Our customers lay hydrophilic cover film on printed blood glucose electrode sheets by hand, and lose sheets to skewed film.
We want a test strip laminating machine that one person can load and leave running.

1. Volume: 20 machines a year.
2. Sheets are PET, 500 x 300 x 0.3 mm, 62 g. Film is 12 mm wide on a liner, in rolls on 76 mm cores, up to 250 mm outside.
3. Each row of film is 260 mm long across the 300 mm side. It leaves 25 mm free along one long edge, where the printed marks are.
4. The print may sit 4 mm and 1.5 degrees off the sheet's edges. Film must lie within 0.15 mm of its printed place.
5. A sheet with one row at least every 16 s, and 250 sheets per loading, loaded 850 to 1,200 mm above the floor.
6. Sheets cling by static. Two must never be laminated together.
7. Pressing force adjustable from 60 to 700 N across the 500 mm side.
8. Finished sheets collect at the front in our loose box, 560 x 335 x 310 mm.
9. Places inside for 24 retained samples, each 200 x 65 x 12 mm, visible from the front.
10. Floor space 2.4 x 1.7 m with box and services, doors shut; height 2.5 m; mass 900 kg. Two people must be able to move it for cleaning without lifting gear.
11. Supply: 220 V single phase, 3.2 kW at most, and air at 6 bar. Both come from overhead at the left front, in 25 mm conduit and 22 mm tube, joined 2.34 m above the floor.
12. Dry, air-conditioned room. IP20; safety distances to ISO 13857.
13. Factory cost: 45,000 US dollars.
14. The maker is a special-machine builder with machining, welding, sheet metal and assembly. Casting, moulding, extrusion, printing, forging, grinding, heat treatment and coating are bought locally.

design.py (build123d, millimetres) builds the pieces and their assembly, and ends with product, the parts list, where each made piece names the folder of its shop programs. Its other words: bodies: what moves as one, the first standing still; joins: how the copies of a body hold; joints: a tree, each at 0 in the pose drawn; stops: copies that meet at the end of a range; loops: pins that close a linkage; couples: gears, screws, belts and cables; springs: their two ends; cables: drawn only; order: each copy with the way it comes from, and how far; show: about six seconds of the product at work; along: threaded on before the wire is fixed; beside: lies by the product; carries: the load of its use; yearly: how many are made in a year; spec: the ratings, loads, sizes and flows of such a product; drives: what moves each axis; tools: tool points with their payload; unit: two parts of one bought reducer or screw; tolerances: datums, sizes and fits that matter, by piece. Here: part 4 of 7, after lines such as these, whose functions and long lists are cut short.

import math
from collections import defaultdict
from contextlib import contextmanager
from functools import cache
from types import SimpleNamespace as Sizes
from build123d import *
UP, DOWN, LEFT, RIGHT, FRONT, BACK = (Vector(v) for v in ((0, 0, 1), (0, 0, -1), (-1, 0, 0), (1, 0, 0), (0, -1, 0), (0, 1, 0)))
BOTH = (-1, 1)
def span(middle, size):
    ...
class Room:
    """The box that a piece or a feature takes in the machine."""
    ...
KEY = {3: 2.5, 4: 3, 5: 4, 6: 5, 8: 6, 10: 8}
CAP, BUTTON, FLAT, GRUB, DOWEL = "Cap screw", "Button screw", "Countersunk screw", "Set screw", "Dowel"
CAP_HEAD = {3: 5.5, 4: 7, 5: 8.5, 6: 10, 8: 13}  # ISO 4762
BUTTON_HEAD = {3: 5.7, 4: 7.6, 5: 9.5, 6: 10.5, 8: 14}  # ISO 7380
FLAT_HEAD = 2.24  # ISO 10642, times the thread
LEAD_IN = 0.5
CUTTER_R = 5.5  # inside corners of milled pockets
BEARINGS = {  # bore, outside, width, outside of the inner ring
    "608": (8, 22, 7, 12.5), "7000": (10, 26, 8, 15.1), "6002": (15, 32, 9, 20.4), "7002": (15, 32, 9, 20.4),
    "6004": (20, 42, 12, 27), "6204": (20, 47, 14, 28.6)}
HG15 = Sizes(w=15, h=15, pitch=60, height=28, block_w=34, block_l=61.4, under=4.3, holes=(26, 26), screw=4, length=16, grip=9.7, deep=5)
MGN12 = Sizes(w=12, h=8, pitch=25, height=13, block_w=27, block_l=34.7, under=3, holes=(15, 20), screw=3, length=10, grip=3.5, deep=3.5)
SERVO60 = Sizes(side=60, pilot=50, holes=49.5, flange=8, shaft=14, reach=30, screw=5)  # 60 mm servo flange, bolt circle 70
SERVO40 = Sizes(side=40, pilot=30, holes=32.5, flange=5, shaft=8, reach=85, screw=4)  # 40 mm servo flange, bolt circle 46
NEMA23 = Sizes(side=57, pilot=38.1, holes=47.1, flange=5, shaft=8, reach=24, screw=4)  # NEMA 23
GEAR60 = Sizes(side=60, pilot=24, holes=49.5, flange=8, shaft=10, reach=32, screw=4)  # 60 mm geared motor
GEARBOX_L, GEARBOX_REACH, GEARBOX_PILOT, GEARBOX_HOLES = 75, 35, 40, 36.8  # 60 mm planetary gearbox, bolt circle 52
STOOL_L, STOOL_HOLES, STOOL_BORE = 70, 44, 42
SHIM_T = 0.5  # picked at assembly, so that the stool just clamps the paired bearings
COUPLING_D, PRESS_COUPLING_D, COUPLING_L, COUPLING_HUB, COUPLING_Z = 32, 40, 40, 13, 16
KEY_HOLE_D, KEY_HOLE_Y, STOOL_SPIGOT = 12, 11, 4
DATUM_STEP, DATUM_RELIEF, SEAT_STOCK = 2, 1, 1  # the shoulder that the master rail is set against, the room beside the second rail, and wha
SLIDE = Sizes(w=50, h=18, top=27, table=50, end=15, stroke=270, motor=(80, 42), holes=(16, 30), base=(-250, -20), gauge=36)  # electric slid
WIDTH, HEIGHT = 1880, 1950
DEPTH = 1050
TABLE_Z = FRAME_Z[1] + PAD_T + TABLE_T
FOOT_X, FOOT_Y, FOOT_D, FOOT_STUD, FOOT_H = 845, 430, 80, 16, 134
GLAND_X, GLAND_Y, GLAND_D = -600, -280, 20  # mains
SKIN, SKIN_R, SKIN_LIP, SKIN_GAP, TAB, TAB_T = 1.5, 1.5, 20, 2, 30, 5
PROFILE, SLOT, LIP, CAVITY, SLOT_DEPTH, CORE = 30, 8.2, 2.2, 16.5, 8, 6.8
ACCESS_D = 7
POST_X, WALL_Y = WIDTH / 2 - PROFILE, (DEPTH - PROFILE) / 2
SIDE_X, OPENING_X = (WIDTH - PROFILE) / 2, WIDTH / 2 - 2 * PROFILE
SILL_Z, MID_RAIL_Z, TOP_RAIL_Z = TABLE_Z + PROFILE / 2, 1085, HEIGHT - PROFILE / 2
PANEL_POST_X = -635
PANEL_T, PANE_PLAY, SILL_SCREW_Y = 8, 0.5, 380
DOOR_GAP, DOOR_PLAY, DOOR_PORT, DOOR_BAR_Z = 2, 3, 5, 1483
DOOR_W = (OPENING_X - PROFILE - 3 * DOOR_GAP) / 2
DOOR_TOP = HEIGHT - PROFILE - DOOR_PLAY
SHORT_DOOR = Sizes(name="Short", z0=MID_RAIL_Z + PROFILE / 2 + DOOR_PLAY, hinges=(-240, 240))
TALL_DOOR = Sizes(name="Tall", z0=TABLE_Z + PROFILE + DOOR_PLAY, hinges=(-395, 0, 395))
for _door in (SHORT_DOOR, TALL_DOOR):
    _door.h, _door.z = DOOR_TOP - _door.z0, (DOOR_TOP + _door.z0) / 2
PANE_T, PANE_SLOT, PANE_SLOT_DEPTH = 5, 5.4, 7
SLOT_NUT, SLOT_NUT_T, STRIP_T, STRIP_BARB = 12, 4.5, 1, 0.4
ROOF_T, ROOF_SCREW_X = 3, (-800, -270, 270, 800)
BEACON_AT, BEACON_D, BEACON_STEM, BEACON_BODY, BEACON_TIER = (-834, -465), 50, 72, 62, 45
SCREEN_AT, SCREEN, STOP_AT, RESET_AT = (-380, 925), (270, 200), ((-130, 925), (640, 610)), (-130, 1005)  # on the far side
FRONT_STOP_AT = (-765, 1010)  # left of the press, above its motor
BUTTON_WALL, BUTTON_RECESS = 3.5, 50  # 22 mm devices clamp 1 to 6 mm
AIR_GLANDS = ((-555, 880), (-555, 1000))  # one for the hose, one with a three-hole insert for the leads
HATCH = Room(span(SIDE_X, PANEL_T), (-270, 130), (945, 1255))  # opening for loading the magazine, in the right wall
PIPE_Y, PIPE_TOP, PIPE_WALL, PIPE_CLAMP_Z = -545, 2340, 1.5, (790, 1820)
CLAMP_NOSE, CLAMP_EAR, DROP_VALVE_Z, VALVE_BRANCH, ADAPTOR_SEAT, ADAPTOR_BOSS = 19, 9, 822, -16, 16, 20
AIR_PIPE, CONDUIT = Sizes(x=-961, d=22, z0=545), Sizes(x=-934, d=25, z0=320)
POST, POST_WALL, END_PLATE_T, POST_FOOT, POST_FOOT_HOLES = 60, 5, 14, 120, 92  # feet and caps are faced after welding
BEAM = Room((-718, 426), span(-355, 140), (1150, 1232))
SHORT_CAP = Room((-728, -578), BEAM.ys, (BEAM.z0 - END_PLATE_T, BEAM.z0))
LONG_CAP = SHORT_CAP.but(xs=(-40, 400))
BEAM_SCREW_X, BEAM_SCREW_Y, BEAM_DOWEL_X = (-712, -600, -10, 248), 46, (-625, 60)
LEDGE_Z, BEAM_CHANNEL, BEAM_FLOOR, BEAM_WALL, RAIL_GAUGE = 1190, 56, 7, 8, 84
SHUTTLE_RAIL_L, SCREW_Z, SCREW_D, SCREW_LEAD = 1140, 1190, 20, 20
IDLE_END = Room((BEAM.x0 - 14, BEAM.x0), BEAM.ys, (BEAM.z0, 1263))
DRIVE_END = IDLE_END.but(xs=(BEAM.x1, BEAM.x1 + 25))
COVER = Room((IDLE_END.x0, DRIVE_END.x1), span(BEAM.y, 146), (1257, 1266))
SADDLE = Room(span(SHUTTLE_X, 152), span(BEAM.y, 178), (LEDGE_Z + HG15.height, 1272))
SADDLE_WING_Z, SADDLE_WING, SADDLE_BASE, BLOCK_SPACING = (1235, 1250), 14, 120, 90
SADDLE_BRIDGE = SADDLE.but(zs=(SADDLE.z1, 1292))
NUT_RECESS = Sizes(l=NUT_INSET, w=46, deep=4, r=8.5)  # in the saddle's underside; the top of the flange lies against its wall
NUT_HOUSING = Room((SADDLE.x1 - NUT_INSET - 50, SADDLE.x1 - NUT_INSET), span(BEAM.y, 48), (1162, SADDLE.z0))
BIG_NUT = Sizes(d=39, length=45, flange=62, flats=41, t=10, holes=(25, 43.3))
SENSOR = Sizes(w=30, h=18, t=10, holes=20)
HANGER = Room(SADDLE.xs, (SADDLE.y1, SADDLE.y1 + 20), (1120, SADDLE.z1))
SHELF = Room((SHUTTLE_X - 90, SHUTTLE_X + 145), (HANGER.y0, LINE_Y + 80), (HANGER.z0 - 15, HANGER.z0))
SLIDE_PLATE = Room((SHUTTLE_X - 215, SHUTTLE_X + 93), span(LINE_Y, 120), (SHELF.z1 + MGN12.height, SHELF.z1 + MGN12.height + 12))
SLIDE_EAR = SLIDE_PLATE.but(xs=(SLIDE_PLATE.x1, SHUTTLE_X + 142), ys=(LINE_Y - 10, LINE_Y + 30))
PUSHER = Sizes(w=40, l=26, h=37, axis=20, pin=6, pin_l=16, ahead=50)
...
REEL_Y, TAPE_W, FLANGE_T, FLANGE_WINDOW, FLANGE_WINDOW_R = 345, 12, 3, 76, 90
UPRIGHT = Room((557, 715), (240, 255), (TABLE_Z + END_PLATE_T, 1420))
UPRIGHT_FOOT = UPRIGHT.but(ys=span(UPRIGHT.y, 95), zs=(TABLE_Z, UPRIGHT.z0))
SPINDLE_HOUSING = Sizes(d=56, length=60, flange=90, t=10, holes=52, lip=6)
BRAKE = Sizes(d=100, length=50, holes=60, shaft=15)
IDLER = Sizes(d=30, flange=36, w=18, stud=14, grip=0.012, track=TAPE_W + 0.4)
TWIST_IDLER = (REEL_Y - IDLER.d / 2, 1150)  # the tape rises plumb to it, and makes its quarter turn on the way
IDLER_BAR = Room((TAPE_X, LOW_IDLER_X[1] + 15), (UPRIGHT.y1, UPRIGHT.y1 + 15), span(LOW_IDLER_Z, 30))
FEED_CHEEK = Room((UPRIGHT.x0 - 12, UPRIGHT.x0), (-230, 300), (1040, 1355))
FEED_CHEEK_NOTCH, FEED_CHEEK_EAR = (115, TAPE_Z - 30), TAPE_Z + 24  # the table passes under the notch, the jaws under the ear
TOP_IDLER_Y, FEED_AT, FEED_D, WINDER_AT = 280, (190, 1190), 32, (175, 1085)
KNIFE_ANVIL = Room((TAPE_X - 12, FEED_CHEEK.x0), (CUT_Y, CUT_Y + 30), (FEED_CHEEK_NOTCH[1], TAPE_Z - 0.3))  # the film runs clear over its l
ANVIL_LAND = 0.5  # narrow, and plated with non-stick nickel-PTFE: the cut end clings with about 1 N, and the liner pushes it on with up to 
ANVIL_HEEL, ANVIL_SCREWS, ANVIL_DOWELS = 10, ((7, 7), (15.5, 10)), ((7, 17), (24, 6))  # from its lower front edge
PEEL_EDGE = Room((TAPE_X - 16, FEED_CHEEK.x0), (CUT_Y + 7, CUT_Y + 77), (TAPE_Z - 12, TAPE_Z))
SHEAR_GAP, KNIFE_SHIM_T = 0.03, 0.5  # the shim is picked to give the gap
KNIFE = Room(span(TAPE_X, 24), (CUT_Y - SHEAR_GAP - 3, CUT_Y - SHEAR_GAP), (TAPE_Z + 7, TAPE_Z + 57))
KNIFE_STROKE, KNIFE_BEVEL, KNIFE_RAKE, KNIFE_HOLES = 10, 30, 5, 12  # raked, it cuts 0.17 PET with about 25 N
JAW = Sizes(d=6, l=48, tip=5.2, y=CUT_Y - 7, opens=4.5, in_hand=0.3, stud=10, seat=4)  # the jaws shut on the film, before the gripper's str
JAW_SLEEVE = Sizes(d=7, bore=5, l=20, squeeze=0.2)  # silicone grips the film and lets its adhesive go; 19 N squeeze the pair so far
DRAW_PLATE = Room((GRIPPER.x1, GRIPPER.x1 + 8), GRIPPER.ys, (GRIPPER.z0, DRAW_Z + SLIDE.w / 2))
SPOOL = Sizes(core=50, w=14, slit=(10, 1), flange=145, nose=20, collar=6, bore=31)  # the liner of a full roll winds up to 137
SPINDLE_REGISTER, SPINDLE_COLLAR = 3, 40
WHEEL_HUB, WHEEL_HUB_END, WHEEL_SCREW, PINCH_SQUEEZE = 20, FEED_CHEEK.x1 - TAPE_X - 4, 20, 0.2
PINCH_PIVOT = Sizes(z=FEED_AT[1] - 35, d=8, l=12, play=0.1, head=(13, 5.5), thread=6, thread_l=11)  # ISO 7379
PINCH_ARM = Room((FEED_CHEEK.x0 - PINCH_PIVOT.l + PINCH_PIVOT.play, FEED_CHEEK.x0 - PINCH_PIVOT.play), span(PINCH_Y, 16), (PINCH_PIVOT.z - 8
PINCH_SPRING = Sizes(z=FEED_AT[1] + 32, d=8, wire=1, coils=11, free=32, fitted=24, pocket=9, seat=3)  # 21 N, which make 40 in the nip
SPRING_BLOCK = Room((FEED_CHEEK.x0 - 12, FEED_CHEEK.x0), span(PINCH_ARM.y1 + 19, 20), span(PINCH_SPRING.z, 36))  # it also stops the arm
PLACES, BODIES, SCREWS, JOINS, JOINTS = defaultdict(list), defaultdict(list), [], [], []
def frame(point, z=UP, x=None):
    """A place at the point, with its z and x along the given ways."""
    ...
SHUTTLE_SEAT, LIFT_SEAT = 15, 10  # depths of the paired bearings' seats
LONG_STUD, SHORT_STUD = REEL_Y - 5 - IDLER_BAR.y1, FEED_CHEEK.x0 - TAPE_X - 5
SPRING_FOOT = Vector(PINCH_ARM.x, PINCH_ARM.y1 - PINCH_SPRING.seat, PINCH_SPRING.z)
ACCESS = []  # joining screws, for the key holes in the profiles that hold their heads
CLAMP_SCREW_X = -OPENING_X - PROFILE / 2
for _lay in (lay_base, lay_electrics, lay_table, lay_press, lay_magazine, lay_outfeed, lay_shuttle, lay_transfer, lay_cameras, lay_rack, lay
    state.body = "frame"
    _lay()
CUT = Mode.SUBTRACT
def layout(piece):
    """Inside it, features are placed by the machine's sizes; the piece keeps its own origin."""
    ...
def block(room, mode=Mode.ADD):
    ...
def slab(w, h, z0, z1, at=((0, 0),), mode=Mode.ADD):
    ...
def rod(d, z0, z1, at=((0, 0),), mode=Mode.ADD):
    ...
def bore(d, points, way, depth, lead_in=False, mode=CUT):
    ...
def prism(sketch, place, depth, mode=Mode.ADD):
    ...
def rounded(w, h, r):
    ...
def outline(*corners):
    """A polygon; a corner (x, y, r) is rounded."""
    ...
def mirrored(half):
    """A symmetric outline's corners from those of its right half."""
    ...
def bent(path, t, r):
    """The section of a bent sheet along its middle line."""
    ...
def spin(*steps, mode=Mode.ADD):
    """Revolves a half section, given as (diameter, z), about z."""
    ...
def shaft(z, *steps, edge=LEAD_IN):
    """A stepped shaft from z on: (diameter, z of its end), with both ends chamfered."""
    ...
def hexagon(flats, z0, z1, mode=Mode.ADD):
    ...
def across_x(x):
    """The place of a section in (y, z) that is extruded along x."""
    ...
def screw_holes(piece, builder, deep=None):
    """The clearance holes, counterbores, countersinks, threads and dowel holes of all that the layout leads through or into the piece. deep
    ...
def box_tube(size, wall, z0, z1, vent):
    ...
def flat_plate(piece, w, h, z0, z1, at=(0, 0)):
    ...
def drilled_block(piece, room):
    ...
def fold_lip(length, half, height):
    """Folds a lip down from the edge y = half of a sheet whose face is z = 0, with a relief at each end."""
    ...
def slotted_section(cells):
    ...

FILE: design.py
def profile(piece, length, cells=1):
    with BuildPart() as bar:
        extrude(slotted_section(cells), length / 2, both=True)
        box = bar.part.bounding_box()
        for place in PLACES[piece]:
            for point, way in ACCESS:
                p, inside = ((place.inverse() * Pos(point - way * t)).position for t in (0, 1))
                if all(a < v < b for a, v, b in zip(box.min, inside, box.max)):
                    bore(ACCESS_D, [p], inside - p, cells * PROFILE)  # for the key of a joining screw
        screw_holes(piece, bar)
    return bar.part


def make_left_post():
    return profile("Left post", HEIGHT - TABLE_Z, 2)


def make_right_post():
    return profile("Right post", HEIGHT - TABLE_Z, 2)


def make_middle_post():
    return profile("Middle post", TOP_RAIL_Z - SILL_Z - PROFILE, 2)


def make_panel_post():
    return profile("Panel post", MID_RAIL_Z - SILL_Z)


def make_top_rail():
    return profile("Top rail", 2 * OPENING_X)


def make_rear_sill():
    return profile("Rear sill", 2 * OPENING_X)


def make_front_sill():
    return profile("Front sill", OPENING_X + PROFILE)


def make_short_sill():
    return profile("Short sill", OPENING_X + PANEL_POST_X - PROFILE / 2)


def make_mid_rail():
    return profile("Mid rail", OPENING_X - PROFILE)


def make_outfeed_rail():
    return profile("Outfeed rail", OPENING_X - PROFILE)


def make_side_sill():
    return profile("Side sill", DEPTH - 2 * PROFILE)


def make_side_rail():
    return profile("Side rail", DEPTH - 2 * PROFILE)


def door_profile(piece, length, slots=(1,)):
    """Smooth outside, with a slot for the pane, a screw port, and a web that takes the hinges' threads."""
    face, wall, web = PROFILE / 2, 3, 4.5
    with BuildPart() as bar:
        with BuildSketch() as section:
            RectangleRounded(PROFILE, PROFILE, 1.5)
            for s in BOTH:
                if s in slots:
                    with Locations((s * face, 0)):
                        RectangleRounded(2 * PANE_SLOT_DEPTH, PANE_SLOT, 0.5, mode=CUT)
                low = PANE_SLOT / 2 + wall if s in slots else wall / 2
                with Locations(*[(s * (face - wall + web) / 2, t * (face - wall + low) / 2) for t in BOTH]):
                    RectangleRounded(face - wall - web, face - wall - low, 1.5, mode=CUT)
            Circle(DOOR_PORT / 2, mode=CUT)
        extrude(section.sketch, length / 2, both=True)
        screw_holes(piece, bar)
    return bar.part


def make_short_hinge_stile():
    return door_profile("Short hinge stile", SHORT_DOOR.h)


def make_short_meeting_stile():
    return door_profile("Short meeting stile", SHORT_DOOR.h)


def make_tall_hinge_stile_a():
    return door_profile("Tall hinge stile A", TALL_DOOR.h)


def make_tall_hinge_stile_b():
    return door_profile("Tall hinge stile B", TALL_DOOR.h)


def make_tall_meeting_stile_a():
    return door_profile("Tall meeting stile A", TALL_DOOR.h)


def make_tall_meeting_stile_b():
    return door_profile("Tall meeting stile B", TALL_DOOR.h)


def make_door_rail():
    return door_profile("Door rail", DOOR_W - 2 * PROFILE)


def make_door_bar():
    return door_profile("Door bar", DOOR_W - 2 * PROFILE, BOTH)


def pane(piece, clear_h):
    """It stands on the floor of the lower slot, and has play in the others."""
    bite = 2 * PANE_SLOT_DEPTH - PANE_PLAY
    return flat_plate(piece, DOOR_W - 2 * PROFILE + bite, clear_h + bite, *span(0, PANE_T), (0, -PANE_PLAY / 2))


def make_short_pane():
    return pane("Short pane", SHORT_DOOR.h - 2 * PROFILE)


def make_lower_pane():
    return pane("Lower pane", DOOR_BAR_Z - TALL_DOOR.z0 - 1.5 * PROFILE)


def make_upper_pane():
    return pane("Upper pane", DOOR_TOP - DOOR_BAR_Z - 1.5 * PROFILE)


def infill(w, h):
    """A fixed panel between profiles whose middles are w and h apart. Its corners are cut for the heads of the joining screws."""
    x, y, corner = (w - PROFILE - PANE_PLAY) / 2 + SLOT_DEPTH, (h - PROFILE) / 2 + SLOT_DEPTH, 6
    top = y - PANE_PLAY
    prism(outline(*mirrored([(x - corner, -y), (x, corner - y), (x, top - corner), (x - corner, top)])), Pos(0, 0, -PANEL_T / 2), PANEL_T)
    return -y


def side_pane(piece):
    with BuildPart() as sheet:
        foot = infill(2 * WALL_Y, TOP_RAIL_Z - SILL_Z)
        prism(rounded(24, 12, CUTTER_R), [Pos(s * SILL_SCREW_Y, foot, -PANEL_T / 2) for s in BOTH], PANEL_T, CUT)  # over the sill's screws
        if piece == "Hatch pane":
            with layout(piece):
                prism(rounded(HATCH.dy, HATCH.dz, 10), frame((HATCH.x0, HATCH.y, HATCH.z), RIGHT), PANEL_T, CUT)
        screw_holes(piece, sheet)
    return sheet.part


def make_side_pane():
    return side_pane("Side pane")


def make_hatch_pane():
    return side_pane("Hatch pane")


def make_hatch():
    with BuildPart() as sheet:
        prism(rounded(HATCH.dy - 2 * DOOR_GAP, HATCH.dz - 2 * DOOR_GAP, 10), across_x(-PANEL_T / 2), PANEL_T)
        screw_holes("Hatch", sheet)
    return sheet.part


def make_blank_panel():
    with BuildPart() as sheet:
        infill(PANEL_POST_X + OPENING_X + PROFILE / 2, MID_RAIL_Z - SILL_Z)
        with layout("Blank panel"):
            x, z = FRONT_STOP_AT
            bore(22.5, [(x, -WALL_Y - PANEL_T, z)], BACK, 2 * PANEL_T)  # 22 mm push button
            bore(BUTTON_RECESS, [(x, PANEL_T / 2 - WALL_Y, z)], FRONT, PANEL_T - BUTTON_WALL)
    return sheet.part


def make_screen_panel():
    with BuildPart() as sheet:
        infill(OPENING_X, MID_RAIL_Z - SILL_Z)
        with layout("Screen panel"):
            prism(rounded(SCREEN[0] - 26, SCREEN[1] - 26, CUTTER_R), frame((SCREEN_AT[0], WALL_Y + PANEL_T, SCREEN_AT[1]), FRONT), 2 * PANEL_T, CUT)
            bore(22.5, [(x, WALL_Y + PANEL_T, z) for x, z in (STOP_AT[0], RESET_AT)], FRONT, 2 * PANEL_T)  # 22 mm push buttons
            bore(GLAND_D + 0.5, [(x, WALL_Y + PANEL_T, z) for x, z in AIR_GLANDS], FRONT, 2 * PANEL_T)
            bore(BUTTON_RECESS, [(x, WALL_Y - PANEL_T / 2, z) for x, z in (STOP_AT[0], RESET_AT, *AIR_GLANDS)], BACK, PANEL_T - BUTTON_WALL)
        screw_holes("Screen panel", sheet)
    return sheet.part


def make_roof():
    with BuildPart() as roof:
        prism(rounded(WIDTH - 4, DEPTH - 4, 2), Pos(), ROOF_T)
        rod(16.5, 0, ROOF_T, [BEACON_AT], CUT)
        screw_holes("Roof", roof)
    return roof.part


def make_pipe_clamp():
    left, back, ear = AIR_PIPE.x - CONDUIT.x - 17, -DEPTH / 2 - PIPE_Y, CLAMP_SCREW_X - CONDUIT.x + 10
    with BuildPart() as clamp:
        prism(outline((left, back, 6), (left, -CLAMP_NOSE, 6), (CLAMP_NOSE, -CLAMP_NOSE, 6), (CLAMP_NOSE, back - CLAMP_EAR, CUTTER_R), (ear, back - CLAMP_EAR), (ear, back)), Pos(0, 0, -8), 16)
        for pipe in (AIR_PIPE, CONDUIT):
            rod(pipe.d + 0.3, -8, 8, [(pipe.x - CONDUIT.x, 0)], CUT)
        screw_holes("Pipe clamp", clamp)
    return clamp.part


def pipe_length(pipe):
    with BuildPart() as tube:
        rod(pipe.d, 0, PIPE_TOP - pipe.z0)
        rod(pipe.d - 2 * PIPE_WALL, 0, PIPE_TOP - pipe.z0, mode=CUT)
    return tube.part


def make_air_pipe():
    return pipe_length(AIR_PIPE)


def make_conduit():
    return pipe_length(CONDUIT)


# ================================================================ shuttle
def make_post_foot():
    return flat_plate("Post foot", POST_FOOT, POST_FOOT, 0, END_PLATE_T)


def make_beam_post():
    return box_tube(POST, POST_WALL, 0, SHORT_CAP.z0 - TABLE_Z - END_PLATE_T, BACK)


def make_short_cap():
    return drilled_block("Short cap", SHORT_CAP)


def make_long_cap():
    return drilled_block("Long cap", LONG_CAP)


def shuttle_extrusion(stock=0):
    """The underside, both rail seats and the front rail's shoulder are milled, from so much stock."""
    half, top, ledge, shoulder = BEAM.dy / 2, BEAM.dz, LEDGE_Z - BEAM.z0, (RAIL_GAUGE - HG15.w) / 2
    grooves = [p for v in (14, 62) for p in ((half, v), (half - 1, v + 1), (half, v + 2))]
    seat_end = shoulder + HG15.w + 1

    def side(s, edge):
        return [(s * y, *rest) for y, *rest in [(half, -stock), *grooves, (half, top, 1), (half - BEAM_WALL, top, 1), (half - BEAM_WALL, ledge - 1, 1), (seat_end, ledge - 1), (seat_end, ledge + stock),
                                                (edge + stock, ledge + stock), (edge + stock, ledge + DATUM_STEP), (BEAM_CHANNEL / 2, ledge + DATUM_STEP, 1), (BEAM_CHANNEL / 2, BEAM_FLOOR, 2)]]

    with BuildPart() as beam:
        prism(outline(*side(1, shoulder - DATUM_RELIEF), *side(-1, shoulder)[::-1]), frame((-BEAM.dx / 2, 0, -top / 2), RIGHT), BEAM.dx)
        prism(rounded(23, 23, 3), [frame((-BEAM.dx / 2, s * (BEAM_SCREW_Y + 0.5), 19.5 - top / 2), RIGHT) for s in BOTH], BEAM.dx, CUT)
    return beam.part


def make_shuttle_beam():
    with BuildPart() as beam:
        add(shuttle_extrusion())
        screw_holes("Shuttle beam", beam)
    return beam.part


def make_beam_cover():
    half, inner, skin = COVER.dy / 2, BEAM.dy / 2 + 0.3, COVER.z1 - IDLE_END.z1
    with BuildPart() as cover:
        section = outline(*mirrored([(inner, COVER.dz - skin), (inner, 0, 0.5), (half, 0, 0.5), (half, COVER.dz, 2)]))
        prism(section, frame((-COVER.dx / 2, 0, -COVER.dz / 2), RIGHT), COVER.dx)
        screw_holes("Beam cover", cover)
    return cover.part


def make_idle_end():
    with BuildPart() as end:
        Box(*IDLE_END.size)
        with layout("Idle end"):
            bore(BEARINGS["6002"][1], [(IDLE_END.x1, BEAM.y, SCREW_Z)], LEFT, IDLE_END.dx - 3, True)  # the bearing floats
        screw_holes("Idle end", end)
    return end.part


def make_drive_end():
    with BuildPart() as end:
        Box(*DRIVE_END.size)
        with layout("Drive end"):
            bore(BEARINGS["7002"][1], [(DRIVE_END.x1, BEAM.y, SCREW_Z)], LEFT, SHUTTLE_SEAT, True)
            bore(SCREW_D + 6, [(DRIVE_END.x1, BEAM.y, SCREW_Z)], LEFT, DRIVE_END.dx)
        screw_holes("Drive end", end)
    return end.part


COUPLING_SCREW_Z = (COUPLING_HUB / 2, COUPLING_L - COUPLING_HUB / 2)


def stool(piece, number=None, seat=0):
    """Carries the motor. The paired bearings stand into its recess, centre it and are clamped by it; the press's has a spigot instead."""
    with BuildPart() as housing:
        slab(SERVO60.side, SERVO60.side, 0, STOOL_L)
        if number:
            _, outside, width, _ = BEARINGS[number]
            bore(outside, [(0, 0, 0)], UP, 2 * width + SHIM_T - seat, True)
        else:
            outside = CHEEK_PILOT - 4
            shaft(-STOOL_SPIGOT, (SPIGOT_D, 1), edge=0.3)
        rod(outside - 4, -STOOL_SPIGOT, STOOL_L, mode=CUT)
        rod(STOOL_BORE, 14, STOOL_L, mode=CUT)
        bore(SERVO60.pilot, [(0, 0, STOOL_L)], DOWN, 4, True)
        bore(KEY_HOLE_D, [(-SERVO60.side / 2, KEY_HOLE_Y, COUPLING_Z + z) for z in COUPLING_SCREW_Z], RIGHT, SERVO60.side / 2)  # in line with the coupling's clamp screws
        screw_holes(piece, housing)
    return housing.part


def make_shuttle_stool():
    return stool("Shuttle stool", "7002", SHUTTLE_SEAT)


def make_saddle():
    half, (under, over) = SADDLE.dy / 2, (z - SADDLE.z for z in SADDLE_WING_Z)
    with BuildPart() as saddle:
        section = outline(*mirrored([(SADDLE_BASE / 2, -SADDLE.dz / 2), (SADDLE_BASE / 2, under), (half, under), (half, SADDLE.dz / 2), (half - SADDLE_WING, SADDLE.dz / 2), (half - SADDLE_WING, over)]))
        prism(section, across_x(-SADDLE.dx / 2), SADDLE.dx)
        prism(rounded(2 * NUT_RECESS.l, NUT_RECESS.w, NUT_RECESS.r), Pos(SADDLE.dx / 2, 0, -SADDLE.dz / 2), NUT_RECESS.deep, CUT)
        screw_holes("Saddle", saddle)
    return saddle.part


def make_saddle_bridge():
    return drilled_block("Saddle bridge", SADDLE_BRIDGE)


def make_nut_housing():
    with BuildPart() as housing:
        Box(*NUT_HOUSING.size)
        with layout("Nut housing"):
            bore(BIG_NUT.d + 0.1, [(NUT_HOUSING.x1, BEAM.y, SCREW_Z)], LEFT, NUT_HOUSING.dx, True)
        screw_holes("Nut housing", housing)
    return housing.part


# ================================================================ correction stage and vacuum table
def make_hanger():
    return drilled_block("Hanger", HANGER)


def make_chain_arm():
    t, reach = CHAIN_ARM.t, SMALL_CHAIN.moving.Y - CHAIN_TRAY.w / 2 - HANGER.y0
    top = CHAIN_ARM.screw_z + 8 - SMALL_CHAIN.moving.Z + SMALL_CHAIN.axis
    with BuildPart() as arm:
        prism(bent([(-t / 2, top), (-t / 2, -t / 2), (reach, -t / 2)], t, t * 1.25), across_x(-CHAIN_ARM.w / 2), CHAIN_ARM.w)
        screw_holes("Chain arm", arm)
    return arm.part


def make_chain_tray():
    """A bridge over the infeed slide."""
    (left, right), t, foot = CHAIN_TRAY.xs, CHAIN_TRAY.t, CHAIN_TRAY.foot
    top = SMALL_CHAIN.fixed.Z - SMALL_CHAIN.axis - TABLE_Z - t / 2
    with BuildPart() as tray:
        section = bent([(left - foot, t / 2), (left, t / 2), (left, top), (right, top), (right, t / 2), (right + foot, t / 2)], t, t * 1.25)
        prism(section, frame((0, CHAIN_TRAY.w / 2, 0), FRONT), CHAIN_TRAY.w)
        screw_holes("Chain tray", tray)
    return tray.part


def make_shelf():
    return drilled_block("Shelf", SHELF)


def make_slide_plate():
    plate_, ear = SLIDE_PLATE, SLIDE_EAR
    with BuildPart() as plate:
        with layout("Slide plate"):
            prism(outline((plate_.x0, plate_.y0), (plate_.x1, plate_.y0), (ear.x0, ear.y0, 8.5), (ear.x1, ear.y0), (ear.x1, ear.y1), (ear.x0, ear.y1, 8.5), (plate_.x1, plate_.y1), (plate_.x0, plate_.y1)),
                  Pos(0, 0, plate_.z0), plate_.dz)
        screw_holes("Slide plate", plate)
    return plate.part


def motor_bracket(piece, axis_height):
    with BuildPart() as bracket:
        block(Room(span(0, BRACKET_W), (-axis_height, BRACKET_W / 2), (0, BRACKET_T)))
        bore(SERVO40.pilot, [(0, 0, 0)], UP, BRACKET_T, True)
        screw_holes(piece, bracket)
    return bracket.part


def make_shift_bracket():
    return motor_bracket("Shift bracket", SHIFT_NUT_AT.Z - SHELF.z1)


def make_turn_bracket():
    return motor_bracket("Turn bracket", TURN_NUT_AT.Z - SLIDE_PLATE.z1)


def make_pusher():
    """Its foot is bevelled to the guide block's width, so that it meets the stop pins high up, nearer the screw."""
    top = PUSHER.h - PUSHER.axis
    with BuildPart() as pusher:
        slab(PUSHER.w, PUSHER.l, -PUSHER.axis, top)
        chamfer(pusher.edges().filter_by(Axis.Y).group_by(Axis.Z)[0], (PUSHER.w - MGN12.block_w) / 2)
        bore(SMALL_NUT.d + 0.1, [(0, PUSHER.l / 2, 0)], FRONT, PUSHER.l, True)
        bore(PUSHER.pin, [(0, 0, top)], DOWN, PUSHER.pin_l / 2, True)
        screw_holes("Pusher", pusher)
    return pusher.part


def make_pedestal():
    with BuildPart() as ring:
        shaft(0, (RU66.d, PEDESTAL_H))
        rod(PEDESTAL_BORE, 0, PEDESTAL_H, mode=CUT)
        screw_holes("Pedestal", ring)
    return ring.part


def make_turn_spacer():
    with BuildPart() as spacer:
        rod(TURN_SPACER.d, 0, TURN_SPACER.t)
        rod(RU66.bore - 5, 0, TURN_SPACER.t, mode=CUT)
        screw_holes("Turn spacer", spacer)
    return spacer.part


def make_turn_fork():
    with BuildPart() as fork:
        Box(*TURN_FORK.size)
        prism(rounded(*FORK_SLOT, PUSHER.pin), Pos(0, 0, -TURN_FORK.dz / 2), TURN_FORK.dz, CUT)
        screw_holes("Turn fork", fork)
    return fork.part


def make_table_lid():
    return drilled_block("Table lid", TABLE_LID)


def seal_ring(width):
    with BuildSketch() as ring:
        RectangleRounded(SEAL.l + width, SEAL.w + width, SEAL.r + width / 2)
        RectangleRounded(SEAL.l - width, SEAL.w - width, SEAL.r - width / 2, mode=CUT)
    return ring.sketch


def make_vacuum_table():
    under = -VACUUM_TABLE.dz / 2
    with BuildPart() as table:
        Box(*VACUUM_TABLE.size)
        prism(rounded(CHANNEL_L, CHANNEL_W, CHANNEL_W), [Pos(0, y, under) for y in CHANNEL_Y], CHANNEL_DEPTH, CUT)
        slab(CHANNEL_W, CHANNEL_Y[-1] - CHANNEL_Y[0], under, under + CHANNEL_DEPTH, [(CROSS_CHANNEL_X, 0)], CUT)
        prism(seal_ring(SEAL.groove), Pos(0, 0, under), SEAL.depth, CUT)
        rod(SUCTION_HOLE, under, -under, [((k - 4.5) * SUCTION_PITCH, y) for k in range(10) for y in CHANNEL_Y], CUT)
        screw_holes("Vacuum table", table)
    return table.part


# ================================================================ transfer and head
def make_column():
    return box_tube(POST, POST_WALL, 0, COLUMN_CAP.z0 - TABLE_Z - END_PLATE_T, BACK)


def make_column_cap():
    return drilled_block("Column cap", COLUMN_CAP)


def gantry_extrusion(stock=0):
    """The underside, both rail seats and the front rail's shoulder are milled, from so much stock."""
    half, top, rib, web, skin = GANTRY.dy / 2, GANTRY.dz / 2, GANTRY.dy - GANTRY_GAUGE, 14, 8
    void, seat, shoulder = half - rib - web / 2, top + GANTRY_RIB, (GANTRY_GAUGE - HG15.w) / 2

    def side(s, edge):
        return [(s * y, *rest) for y, *rest in [(half, -top - stock), (half, seat + stock), (edge + stock, seat + stock), (edge + stock, seat + DATUM_STEP), (shoulder - 5, seat + DATUM_STEP, 0.5), (shoulder - 5, top, 1)]]

    with BuildPart() as beam:
        prism(outline(*side(1, shoulder - DATUM_RELIEF), *side(-1, shoulder)[::-1]), across_x(-GANTRY.dx / 2), GANTRY.dx)
        prism(rounded(void, GANTRY.dz - 2 * skin, 3), [frame((-GANTRY.dx / 2, s * (web + void) / 2, 0), RIGHT) for s in BOTH], GANTRY.dx, CUT)
    return beam.part


def make_gantry_beam():
    with BuildPart() as beam:
        add(gantry_extrusion())
        screw_holes("Gantry beam", beam)
    return beam.part


def make_drive_block():
    with BuildPart() as drive:
        Box(*DRIVE_BLOCK.size)
        bore(SERVO60.side + 1, [(0, 0, -DRIVE_BLOCK.dz / 2)], UP, DRIVE_BLOCK.dz - DRIVE_DECK)
        bore(GEARBOX_PILOT, [(0, 0, DRIVE_BLOCK.dz / 2 - DRIVE_DECK)], UP, DRIVE_DECK, True)
        screw_holes("Drive block", drive)
    return drive.part


def make_carriage():
    with BuildPart() as carriage:
        Box(*CARRIAGE.size)
        with layout("Carriage"):
            bore(BEARINGS["7000"][1], [(LIFT_SCREW_X, LIFT_SCREW_Y, CARRIAGE.z1)], DOWN, LIFT_SEAT, True)
            bore(LIFT_SCREW_D + 8, [(LIFT_SCREW_X, LIFT_SCREW_Y, CARRIAGE.z1)], DOWN, CARRIAGE.dz)
        screw_holes("Carriage", carriage)
    return carriage.part


def make_belt_stop():
    with BuildPart() as stop:
        Box(BELT_STOP.l, BELT_STOP.w, BELT_STOP.h)
        screw_holes("Belt stop", stop)
    return stop.part


def make_sensor_flag():
    return drilled_block("Sensor flag", FLAG)


def make_back_plate():
    return drilled_block("Back plate", BACK_PLATE)


def make_lift_stool():
    return stool("Lift stool", "7000", LIFT_SEAT)


def make_lift_plate():
    p, (left, right) = LIFT_PLATE, span(HEAD_X, LIFT_NECK)
    with BuildPart() as plate:
        with layout("Lift plate"):
            prism(outline((right, p.z0), (right, LIFT_NECK_Z, 8.5), (p.x1, LIFT_NECK_Z, 1), (p.x1, p.z1, 3), (p.x0, p.z1, 3), (p.x0, LIFT_NECK_Z, 3), (left, LIFT_NECK_Z, 8.5), (left, p.z0)),
                  frame((0, p.y1, 0), FRONT), p.dy)
        screw_holes("Lift plate", plate)
    return plate.part


def make_bar_arm():
    return drilled_block("Bar arm", BAR_ARM)


def make_bar_carrier():
    return drilled_block("Bar carrier", BAR_CARRIER)


def make_lift_nut_housing():
    with BuildPart() as housing:
        Box(*LIFT_NUT_HOUSING.size)
        with layout("Lift nut housing"):
            bore(LIFT_NUT.d + 0.1, [(LIFT_SCREW_X, LIFT_SCREW_Y, LIFT_NUT_HOUSING.z0)], UP, LIFT_NUT_HOUSING.dz, True)
        screw_holes("Lift nut housing", housing)
    return housing.part


def make_suction_frame():
    f = SUCTION_FRAME
    with BuildPart() as plate:
        prism(rounded(f.dx, f.dy, 6), Pos(0, 0, -f.dz / 2), f.dz)
        prism(rounded(68, 90, 8), [Pos(x, -4, -f.dz / 2) for x in (-84, 0, 84)], f.dz, CUT)
        screw_holes("Suction frame", plate)
    return plate.part


BAR_HOLES = [(0, (k - BAR_CHAMBER.holes // 2) * BAR_CHAMBER.pitch) for k in range(BAR_CHAMBER.holes)]


def make_film_bar():
    top = FILM_BAR.dz / 2
    with BuildPart() as bar:
        Box(*FILM_BAR.size)
        prism(rounded(BAR_CHAMBER.w, BAR_CHAMBER.l, BAR_CHAMBER.w), frame((0, 0, top), DOWN), FILM_BAR.dz - BAR_CHAMBER.floor, CUT)
        rod(SUCTION_HOLE, -top, top, BAR_HOLES, CUT)
        screw_holes("Film bar", bar)
    return bar.part


def make_bar_pad():
    with BuildPart() as pad:
        Box(*BAR_PAD.size)
        rod(2 * SUCTION_HOLE, *span(0, BAR_PAD.dz), BAR_HOLES, CUT)
    return pad.part


def make_chain_mast():
    t, leg, top = CHAIN_MAST.t, CHAIN_MAST.leg, CHAIN.fixed.Z - CHAIN.axis - GANTRY.z0 - CHAIN_MAST.t / 2
    with BuildPart() as mast:
        prism(bent([(POST / 2, t / 2), (leg, t / 2), (leg, top), (GANTRY.y - CHAIN.w / 2 - COLUMN_Y, top)], t, t * 1.25), across_x(-CHAIN_MAST.w / 2), CHAIN_MAST.w)
        screw_holes("Chain mast", mast)
    return mast.part


# ================================================================ cameras and rack
def make_camera_mast():
    return drilled_block("Camera mast", MAST)


def make_light_bracket():
    return drilled_block("Light bracket", LIGHT_BRACKET)


def make_light_plate():
    with BuildPart() as plate:
        Box(*LIGHT_PLATE.size)
        with layout("Light plate"):
            notch = rounded(LIGHT.window[0], LIGHT.window[1] + LIGHT.d, 8.5)  # open to the front
            prism(notch, [Pos(x, LIGHT_PLATE.y0, LIGHT_PLATE.z0) for x in CAMERA_X], LIGHT_PLATE.dz, CUT)
        screw_holes("Light plate", plate)
    return plate.part

def make_rack_side():
    with BuildPart() as side:
        prism(bent([(RACK_FOOT, RACK_T / 2), (RACK_T / 2, RACK_T / 2), (RACK_T / 2, RACK.dz)], RACK_T, RACK_T), frame((0, RACK.dy / 2, 0), FRONT), RACK.dy)
        screw_holes("Rack side", side)
    return side.part


def make_rack_slat():
    with BuildPart() as slat:
        prism(bent([(SKIN / 2, -SLAT_LIP), (SKIN / 2, -SKIN / 2), (RACK.dy - 2, -SKIN / 2)], SKIN, SKIN_R), across_x(-RACK.dx / 2), RACK.dx)
    return slat.part


def make_rack_back():
    with BuildPart() as back:
        block(Room(span(0, RACK.dx + 2 * RACK_T), (0, SKIN), (-SLATS * SLAT_PITCH, 0)))
    return back.part


# ================================================================ press
def press_cheek(piece, side):
    """The lower bearing's seat, and above it the slot in which the chock slides; its floor limits the squeeze of the rubber."""
    half, top, slot = PRESS_CHEEK_W / 2, PRESS_BRIDGE.z0 - TABLE_Z, NIP_Z - TABLE_Z
    _, outside, width, _ = BEARINGS["6204"]
    with BuildPart() as cheek:
        prism(outline(*mirrored([(half, 0), (half, top), (PRESS_SLOT / 2, top), (PRESS_SLOT / 2, slot, CUTTER_R)])), Pos(), PRESS_CHEEK_T)
        bore(outside, [(0, LOWER_Z - TABLE_Z, 0)], UP, width + 0.3 * (side > 0), True)
        bore(CHEEK_PILOT, [(0, LOWER_Z - TABLE_Z, 0)], UP, PRESS_CHEEK_T)
        screw_holes(piece, cheek)
    return cheek.part


def make_drive_cheek():
    return press_cheek("Drive cheek", -1)


def make_idle_cheek():
    return press_cheek("Idle cheek", 1)


def make_press_stool():
    return stool("Press stool")


def make_tie_bar():
    with BuildPart() as bar:
        rod(TIE_D, *span(0, CHEEK_GAP))
        screw_holes("Tie bar", bar)
    return bar.part


def roller(d, seat, drive=0):
    journal, _, width, _ = BEARINGS["6204"]
    end = seat + width + 2
    with BuildPart() as body:
        shaft(-end, (journal, -seat), (ROLLER_SHOULDER, -ROLLER_L / 2), (d, ROLLER_L / 2), (ROLLER_SHOULDER, seat), (journal, end), *[(SERVO60.shaft, end + drive)] * (drive > 0))
    return body.part


def make_steel_roller():
    return roller(ROLLER_D, CHEEK_GAP / 2, 34)


def make_roller_core():
    return roller(ROLLER_CORE_D, CHEEK_GAP / 2 - CHOCK_FLANGE_T)


def make_roller_cover():
    with BuildPart() as cover:
        rod(ROLLER_D, *span(0, ROLLER_L))
        rod(ROLLER_CORE_D, *span(0, ROLLER_L), mode=CUT)
    return cover.part


def make_chock():
    _, outside, width, _ = BEARINGS["6204"]
    low, high, play = NIP_Z + NIP_SQUEEZE - UPPER_Z, CHOCK_TOP - UPPER_Z, CHOCK_PLAY
    with BuildPart() as chock:
        block(Room(span(0, CHOCK_FLANGE), (low, high), (0, CHOCK_FLANGE_T - play)))
        prism(outline(*mirrored([((PRESS_SLOT - play) / 2, low, CUTTER_R + 1), ((PRESS_SLOT - play) / 2, high)])), Pos(), CHOCK_FLANGE_T + PRESS_CHEEK_T)
        bore(outside, [(0, 0, 0)], UP, width, True)
        bore(outside - 7, [(0, 0, 0)], UP, CHOCK_FLANGE_T + PRESS_CHEEK_T)
        screw_holes("Chock", chock)
    return chock.part


def make_press_bridge():
    with BuildPart() as bridge:
        Box(*PRESS_BRIDGE.size)
        rod(CYLINDER.rod + 2, *span(0, PRESS_BRIDGE.dz), [(x, 0) for x in span(0, CHEEK_GAP + PRESS_CHEEK_T)], CUT)
        screw_holes("Press bridge", bridge)
    return bridge.part


REBATE_Z = {s: lip + s * GUARD_SLOT.rebate / 2 - FINGER_GUARD.z for s, lip in zip((1, -1), GUARD_SLOT.lips)}  # behind, above the lower lip; in front, below the upper one


def make_finger_guard():
    g, slot = FINGER_GUARD, GUARD_SLOT
    with BuildPart() as guard:
        prism(rounded(g.dx, g.dz, 2), frame((0, g.dy / 2, 0), FRONT), g.dy)
        prism(rounded(slot.l, slot.rebate, slot.rebate / 2), [frame((0, s * g.dy / 2, z), FRONT * s) for s, z in REBATE_Z.items()], slot.deep, CUT)
        screw_holes("Finger guard", guard)
    return guard.part


def make_apron():
    h, lip, width = APRON_Z[1] - APRON_Z[0], APRON_LIP * math.sin(math.radians(45)), ROLLER_L - 4
    with BuildPart() as apron:
        prism(bent([(-SKIN / 2, 0), (-SKIN / 2, h), (lip - SKIN / 2, h + lip)], SKIN, SKIN_R), across_x(-width / 2), width)
        block(Room(span(0, CHEEK_GAP + 2 * PRESS_CHEEK_T), (-SKIN, 0), (0, h - 6)))
        screw_holes("Apron", apron)
    return apron.part


def make_infeed_slide():
    run, low, top = SLIDE_BACK - SLIDE_FRONT, SKIN / 2, SLIDE_Z - TABLE_Z - SKIN / 2
    with BuildPart() as slide:
        prism(bent([(-SLIDE_FOOT, low), (0, low), (0, top), (run, top), (run + SLIDE_SPLAY, low), (run + SLIDE_SPLAY + SLIDE_FOOT, low)], SKIN, SKIN_R), across_x(-ROLLER_L / 2), ROLLER_L)
        for s in BOTH:  # lips that lead the sheet between the cheeks
            with Locations(frame((0, run / 2, top - SKIN / 2), DOWN, BACK * s)):
                fold_lip(run - 2 * SLIDE_FOOT, ROLLER_L / 2, SLIDE_LIP)
        screw_holes("Infeed slide", slide)
    return slide.part


# ================================================================ magazine and outfeed
def make_platform():
    run = 2 * (PLATFORM.y1 - PUSH_ARM.y + PUSH + PUSH_SLOT)
    with BuildPart() as plate:
        prism(rounded(PLATFORM.dx, PLATFORM.dy, 5), Pos(0, 0, -PLATFORM.dz / 2), PLATFORM.dz)
        prism(rounded(PUSH_SLOT, run, PUSH_SLOT), [Pos(x, PLATFORM.dy / 2, -PLATFORM.dz / 2) for x in span(0, PUSH_PINS)], PLATFORM.dz, CUT)
        screw_holes("Platform", plate)
    return plate.part


def make_push_arm():
    return drilled_block("Push arm", PUSH_ARM)


def make_push_stand():
    (front, rear), t, foot, top = PUSH_STAND.ys, PUSH_STAND.t, PUSH_STAND.foot, PUSH_STAND.z - TABLE_Z - PUSH_STAND.t / 2
    with BuildPart() as stand:
        prism(bent([(front - foot, t / 2), (front, t / 2), (front, top), (rear, top), (rear, t / 2), (rear + foot, t / 2)], t, t * 1.25), across_x(-SLIDE.w / 2), SLIDE.w)
        screw_holes("Push stand", stand)
    return stand.part


def sensor_stand(piece, z):
    s = SENSOR_STAND
    with BuildPart() as stand:
        prism(bent([(-s.foot, s.t / 2), (-s.t / 2, s.t / 2), (-s.t / 2, z - TABLE_Z + SENSOR.h / 2)], s.t, s.t * 1.25), frame((0, s.w / 2, 0), FRONT), s.w)
        screw_holes(piece, stand)
    return stand.part


def make_sensor_stand():
    return sensor_stand("Sensor stand", SENSOR_STAND.z)


def make_drawer_stand():
    return sensor_stand("Drawer stand", DRAWER_STAND.z)


def make_drawer_bed():
    half, t, top = (DRAWER.w - DRAWER.t) / 2, DRAWER.t, DRAWER.z + DRAWER.rail_h / 2 - TRAY_CARRIER.z1
    with BuildPart() as bed:
        prism(bent([(-half, top), (-half, t / 2), (half, t / 2), (half, top)], t, t), across_x(-DRAWER.l / 2), DRAWER.l)
        screw_holes("Drawer bed", bed)
    return bed.part


def make_tray_runner():
    return drilled_block("Tray runner", TRAY_RUNNER)


def make_tray():
    t, tongue = TRAY, TRAY_TONGUE
    with BuildPart() as tray:
        with layout("Tray"):
            prism(outline((t.x0, t.y0, 5), (t.x1, t.y0, 5), (t.x1, tongue.y0, 10), (tongue.x1, tongue.y0, 20), (tongue.x1, tongue.y1, 20), (t.x1, tongue.y1, 10), (t.x1, t.y1, 5), (t.x0, t.y1, 5)),
                  Pos(0, 0, t.z0), t.dz)
            prism(rounded(*HAND_SLOT, HAND_SLOT[0] / 2), Pos(tongue.x1 - HAND_RIM - HAND_SLOT[0] / 2, tongue.y, t.z0), t.dz, CUT)
        screw_holes("Tray", tray)
    return tray.part


def make_tray_carrier():
    with BuildPart() as carrier:
        Box(*TRAY_CARRIER.size)
        bore(ROD_D + 0.1, [(x, 0, -TRAY_CARRIER.dz / 2) for x in span(0, ROD_GAUGE)], UP, ROD_SEAT, True)
        screw_holes("Tray carrier", carrier, CARRIER_THREAD)
    return carrier.part


def make_yoke():
    with BuildPart() as yoke:
        Box(*YOKE.size)
        bore(ROD_D + 0.1, [(x, 0, YOKE.dz / 2) for x in span(0, ROD_GAUGE)], DOWN, ROD_SEAT, True)
        bore(LEAD_NUT.d + 0.5, [(0, 0, -YOKE.dz / 2)], UP, YOKE.dz, True)
        screw_holes("Yoke", yoke)
    return yoke.part


def make_guide_pin():
    with BuildPart() as pin:
        rod(GUIDE_PIN_D, 0, GUIDE_PIN_L)
        chamfer(pin.edges().sort_by(Axis.Z)[-1], 2)
        screw_holes("Guide pin", pin)
    return pin.part


# ================================================================ film unit
def make_upright():
    with BuildPart() as upright:
        Box(*UPRIGHT.size)
        with layout("Upright"):
            bore(BEARINGS["6004"][1], [(REEL_X, UPRIGHT.y1, REEL_Z)], FRONT, SPINDLE_REGISTER, True)
            bore(BEARINGS["6004"][1] - 6, [(REEL_X, UPRIGHT.y1, REEL_Z)], FRONT, UPRIGHT.dy)
        screw_holes("Upright", upright)
    return upright.part


def make_idler_bar():
    return drilled_block("Idler bar", IDLER_BAR)


def make_upright_foot():
    return drilled_block("Upright foot", UPRIGHT_FOOT)


def make_spindle_housing():
    h, seat = SPINDLE_HOUSING, BEARINGS["6004"][1]
    with BuildPart() as housing:
        shaft(0, (h.flange, h.t), (h.d, h.length))
        bore(seat, [(0, 0, 0)], UP, h.length - h.lip, True)
        rod(seat - 6, 0, h.length, mode=CUT)
        screw_holes("Spindle housing", housing)
    return housing.part


def make_spindle_spacer():
    _, outside, width, _ = BEARINGS["6004"]
    length = SPINDLE_HOUSING.length - SPINDLE_HOUSING.lip - 2 * width + SPINDLE_REGISTER
    with BuildPart() as spacer:
        shaft(0, (outside - 0.3, length))
        rod(outside - 6, 0, length, mode=CUT)
    return spacer.part


def make_reel_spindle():
    journal, seat = BEARINGS["6004"][0], REEL_Y - CORE_W / 2 - FLANGE_T - UPRIGHT.y1
    with BuildPart() as spindle:
        shaft(-UPRIGHT.dy - BRAKE.length + 5, (BRAKE.shaft, -5), (journal, SPINDLE_HOUSING.length - SPINDLE_HOUSING.lip), (26, seat - 11), (SPINDLE_COLLAR, seat), (journal, seat + CORE_W + 2 * FLANGE_T + REEL_WASHER.t - 1))
        screw_holes("Reel spindle", spindle)
    return spindle.part


def make_reel_flange():
    with BuildPart() as flange:
        with BuildSketch():
            Circle(REEL_D / 2)
            Circle(BEARINGS["6004"][0] / 2 + 0.2, mode=CUT)
            with PolarLocations(FLANGE_WINDOW_R, 4):
                Circle(FLANGE_WINDOW / 2, mode=CUT)
            with Locations((0, REEL_PIN.r)):
                Circle(REEL_PIN.d / 2 + 0.15, mode=CUT)
        extrude(amount=FLANGE_T)
        screw_holes("Reel flange", flange)
    return flange.part


def make_core_hub():
    with BuildPart() as hub:
        shaft(0, (REEL_CORE - 0.2, TAPE_W))  # 3 inch core
        rod(BEARINGS["6004"][0] + 0.2, 0, TAPE_W, mode=CUT)
        rod(REEL_PIN.d + 0.3, 0, TAPE_W, [(0, REEL_PIN.r)], CUT)
        screw_holes("Core hub", hub)
    return hub.part


def make_reel_washer():
    with BuildPart() as washer:
        shaft(0, (REEL_WASHER.d, REEL_WASHER.t))
        rod(BEARINGS["6004"][0] + 0.2, 0, REEL_WASHER.t, mode=CUT)
    return washer.part


def stud(piece, reach):
    journal, _, width, ring = BEARINGS["608"]
    with BuildPart() as pin:
        shaft(0, (IDLER.stud, reach - 2), (ring - 1.5, reach), (journal, reach + 2 * width), edge=0.3)
        screw_holes(piece, pin)
    return pin.part


def make_long_stud():
    return stud("Long stud", LONG_STUD)


def make_short_stud():
    return stud("Short stud", SHORT_STUD)


def make_idler_roller():
    _, outside, width, _ = BEARINGS["608"]
    z0, z1, rim = 2 * width - IDLER.w, 2 * width, (IDLER.w - IDLER.track) / 2
    with BuildPart() as idler:
        spin((outside - 4, z0), (IDLER.flange, z0), (IDLER.flange, z0 + rim), (IDLER.d, z0 + rim), (IDLER.d, z1 - rim), (IDLER.flange, z1 - rim), (IDLER.flange, z1), (outside - 4, z1))
        bore(outside - IDLER.grip, [(0, 0, z1)], DOWN, z1, True)
    return idler.part


def make_feed_cheek():
    c, (notch_y, notch_z), (ear_y, ear_z) = FEED_CHEEK, FEED_CHEEK_NOTCH, (v + IDLER.d / 2 for v in TWIST_IDLER)
    with BuildPart() as cheek:
        with layout("Feed cheek"):
            prism(outline((CUT_Y, notch_z), (notch_y, notch_z, 8.5), (notch_y, c.z0, 5), (ear_y, c.z0, 5), (ear_y, ear_z, 5), (c.y1, ear_z, 8.5), (c.y1, c.z1, 5),
                          (c.y0, c.z1, 5), (c.y0, FEED_CHEEK_EAR, 5), (CUT_Y, FEED_CHEEK_EAR, 6)), across_x(c.x0), c.dx)
            for size, (y, z) in ((NEMA23, FEED_AT), (GEAR60, WINDER_AT)):
                bore(size.pilot + 0.1, [(c.x1, y, z)], LEFT, c.dx, True)
        screw_holes("Feed cheek", cheek)
    return cheek.part


def make_feed_roller():
    with BuildPart() as wheel:
        shaft(-TAPE_W / 2 - 1, (FEED_D, TAPE_W / 2 + 1), (WHEEL_HUB, WHEEL_HUB_END))  # its rim is knurled
        rod(NEMA23.shaft, -TAPE_W, WHEEL_HUB_END, mode=CUT)
        screw_holes("Feed roller", wheel)
    return wheel.part


def make_pinch_arm():
    a = PINCH_ARM
    with BuildPart() as arm:
        prism(rounded(a.dy, a.dz, a.dy / 2), across_x(-a.dx / 2), a.dx)
        with layout("Pinch arm"):
            bore(PINCH_PIVOT.d, [(a.x0, a.y, PINCH_PIVOT.z)], RIGHT, a.dx, True)
            bore(PINCH_SPRING.pocket, [SPRING_FOOT], BACK, PINCH_SPRING.seat)
        screw_holes("Pinch arm", arm)
    return arm.part


def make_pinch_spring():
    return ring(PINCH_SPRING.d, PINCH_SPRING.d - 2 * PINCH_SPRING.wire, 0, PINCH_SPRING.fitted)


def make_spring_block():
    with BuildPart() as seat:
        Box(*SPRING_BLOCK.size)
        with layout("Spring block"):
            bore(PINCH_SPRING.pocket, [SPRING_FOOT], BACK, PINCH_SPRING.fitted)
        screw_holes("Spring block", seat)
    return seat.part


def make_liner_spool():
    """Its nose carries flanges, core and washer, and is tapped for the knob."""
    seat = SPOOL.w / 2 + FLANGE_T
    with BuildPart() as spool:
        shaft(1 - seat - REEL_WASHER.t, (SPOOL.nose, seat), (SPINDLE_COLLAR, seat + SPOOL.collar), (WHEEL_HUB, WHEEL_HUB_END))
        bore(GEAR60.shaft, [(0, 0, WHEEL_HUB_END)], DOWN, SPOOL.bore)
        screw_holes("Liner spool", spool)
    return spool.part


def make_spool_flange():
    return ring(SPOOL.flange, SPOOL.nose + 0.4, 0, FLANGE_T)


def make_knife_anvil():
    """Its back falls away under the liner."""
    half, top = KNIFE_ANVIL.dy / 2, KNIFE_ANVIL.dz / 2
    with BuildPart() as anvil:
        prism(outline((-half, top), (-half, -top), (half, -top), (half, ANVIL_HEEL - top), (ANVIL_LAND - half, top)), across_x(-KNIFE_ANVIL.dx / 2), KNIFE_ANVIL.dx)
        screw_holes("Knife anvil", anvil)
    return anvil.part


def make_draw_plate():
    return drilled_block("Draw plate", DRAW_PLATE)


def make_film_jaw():
    with BuildPart() as jaw:
        rod(JAW.d, 0, JAW.l - JAW_SLEEVE.l)
        rod(JAW.tip, 0, JAW.l)
        chamfer(jaw.edges().sort_by(Axis.Z)[-1], LEAD_IN)
        screw_holes("Film jaw", jaw)
    return jaw.part


def make_peel_edge():
    half, top = PEEL_EDGE.dy / 2, PEEL_EDGE.dz / 2
    with BuildPart() as edge:
        prism(outline((-half, top, 0.5), (-half, top - 1.5, 0.5), (24 - half, -top), (half, -top), (half, top, 2)), across_x(-PEEL_EDGE.dx / 2), PEEL_EDGE.dx)
        screw_holes("Peel edge", edge)
    return edge.part


def make_knife():
    with BuildPart() as knife:
        slab(KNIFE.dx, KNIFE.dz, 0, KNIFE.dy, [(0, KNIFE.dz / 2)])
        with Locations(Pos(-KNIFE.dx / 2, 0) * Rot(0, 0, KNIFE_RAKE)):
            prism(outline((-10, 0), (0, 0), (KNIFE.dy / math.tan(math.radians(KNIFE_BEVEL)), KNIFE.dy), (-10, KNIFE.dy)), across_x(-KNIFE.dx), 3 * KNIFE.dx, CUT)
        screw_holes("Knife", knife)
    return knife.part


# ================================================================ bought: fasteners and bearings
def make_screw(kind, size, length):
    with BuildPart() as bolt:
        tip = [(0, -length), (0.8 * size, -length), (size, 0.1 * size - length)]
        if kind == CAP:
            top = size
            spin(*tip, (size, 0), (CAP_HEAD[size], 0), (CAP_HEAD[size], top), (0, top))
        elif kind == BUTTON:
            top = 0.55 * size
            spin(*tip, (size, 0), (BUTTON_HEAD[size], 0), (BUTTON_HEAD[size], 0.1 * size), (size, top), (0, top))
        else:
            top = 0
            spin(*tip, *([(size, (1 - FLAT_HEAD) * size / 2), (FLAT_HEAD * size, 0)] if kind == FLAT else [(size, 0)]), (0, 0))
        hexagon(KEY[size] * {CAP: 1, GRUB: 0.65}.get(kind, 0.8), top - 0.4 * size, top, CUT)
    return bolt.part


def ring(outside, inside, z0, z1):
    with BuildPart() as body:
        rod(outside, z0, z1)
        rod(inside, z0, z1, mode=CUT)
    return body.part


def make_bearing(number, which):
    inside, outside, width, race = BEARINGS[number]
    seat, track = (inside, race) if which == "inner" else (outside, race + 0.1)
    corner = math.copysign(0.6, track - seat)
    with BuildPart() as bearing_ring:
        spin((track, 0), (seat + corner, 0), (seat, 0.3), (seat, width - 0.3), (seat + corner, width), (track, width))
    return bearing_ring.part


def hex_nut(flats, thread, height):
    with BuildPart() as nut:
        hexagon(flats, 0, height)
        rod(thread, 0, height, mode=CUT)
    return nut.part


def make_nut_m16():
    return hex_nut(24, 16, 14.8)


def make_weld_nut():
    return hex_nut(24, FOOT_STUD, 13)


def make_nut_m4():
    return hex_nut(7, 4, 3.2)


def make_nut_m5():
    return hex_nut(8, 5, 4.7)


def make_gland_nut():
    return hex_nut(26, GLAND_D, 6)


def make_stop_button_nut():
    return hex_nut(28, 22, 6)


def locknut(thread, outside, height):
    with BuildPart() as nut:
        spin((thread, 0), (thread + 4.5, 0), (thread + 4.5, 1), (outside, 1), (outside, height), (thread, height))
        with PolarLocations(outside / 2, 4):
            slab(3, 3, 1, height, mode=CUT)
    return nut.part


def make_locknut_m15():
    return locknut(15, 25, 8)


def make_locknut_m10():
    return locknut(10, 18, 7)


def shim(number):
    outside = BEARINGS[number][1]
    return ring(outside - 0.1, outside - 4, 0, SHIM_T)


def make_shuttle_shim():
    return shim("7002")


def make_lift_shim():
    return shim("7000")


def make_slot_nut():
    return flat_plate("Slot nut", SLOT_NUT, SLOT_NUT, 0, SLOT_NUT_T)


def make_dowel(size, length):
    with BuildPart() as pin:
        shaft(0, (size, length))
    return pin.part


def make_turn_pin():
    return make_dowel(PUSHER.pin, PUSHER.pin_l)


def make_knife_shim():
    return flat_plate("Knife shim", KNIFE.dx, 20, 0, KNIFE_SHIM_T)


def make_rod_stud():
    with BuildPart() as pin:
        shaft(-ROD_STUD.end, (CYLINDER.thread, ROD_STUD.h + ROD_STUD.end))
        hexagon(ROD_STUD.flats, 0, ROD_STUD.h)
    return pin.part


def make_cross_roller_outer():
    with BuildPart() as outer:
        add(ring(RU66.d, RU66.race + 0.1, 0, RU66.h))
        screw_holes("Cross roller outer", outer)
    return outer.part


def make_cross_roller_inner():
    with BuildPart() as inner:
        add(ring(RU66.race, RU66.bore, 0, RU66.h))
        screw_holes("Cross roller inner", inner)
    return inner.part


# ================================================================ bought: guides, screws, motors and gears
def rail_section(size, play=0):
    half, waist = size.w / 2 + play, 0.7 * size.h
    return outline(*mirrored([(half, 0), (half, waist - 1.2), (half - 1.2, waist), (half, waist + 1.2), (half, size.h + play)]))


def profile_rail(piece, size, length):
    with BuildPart() as rail:
        prism(rail_section(size), across_x(-length / 2), length)
        screw_holes(piece, rail)
    return rail.part
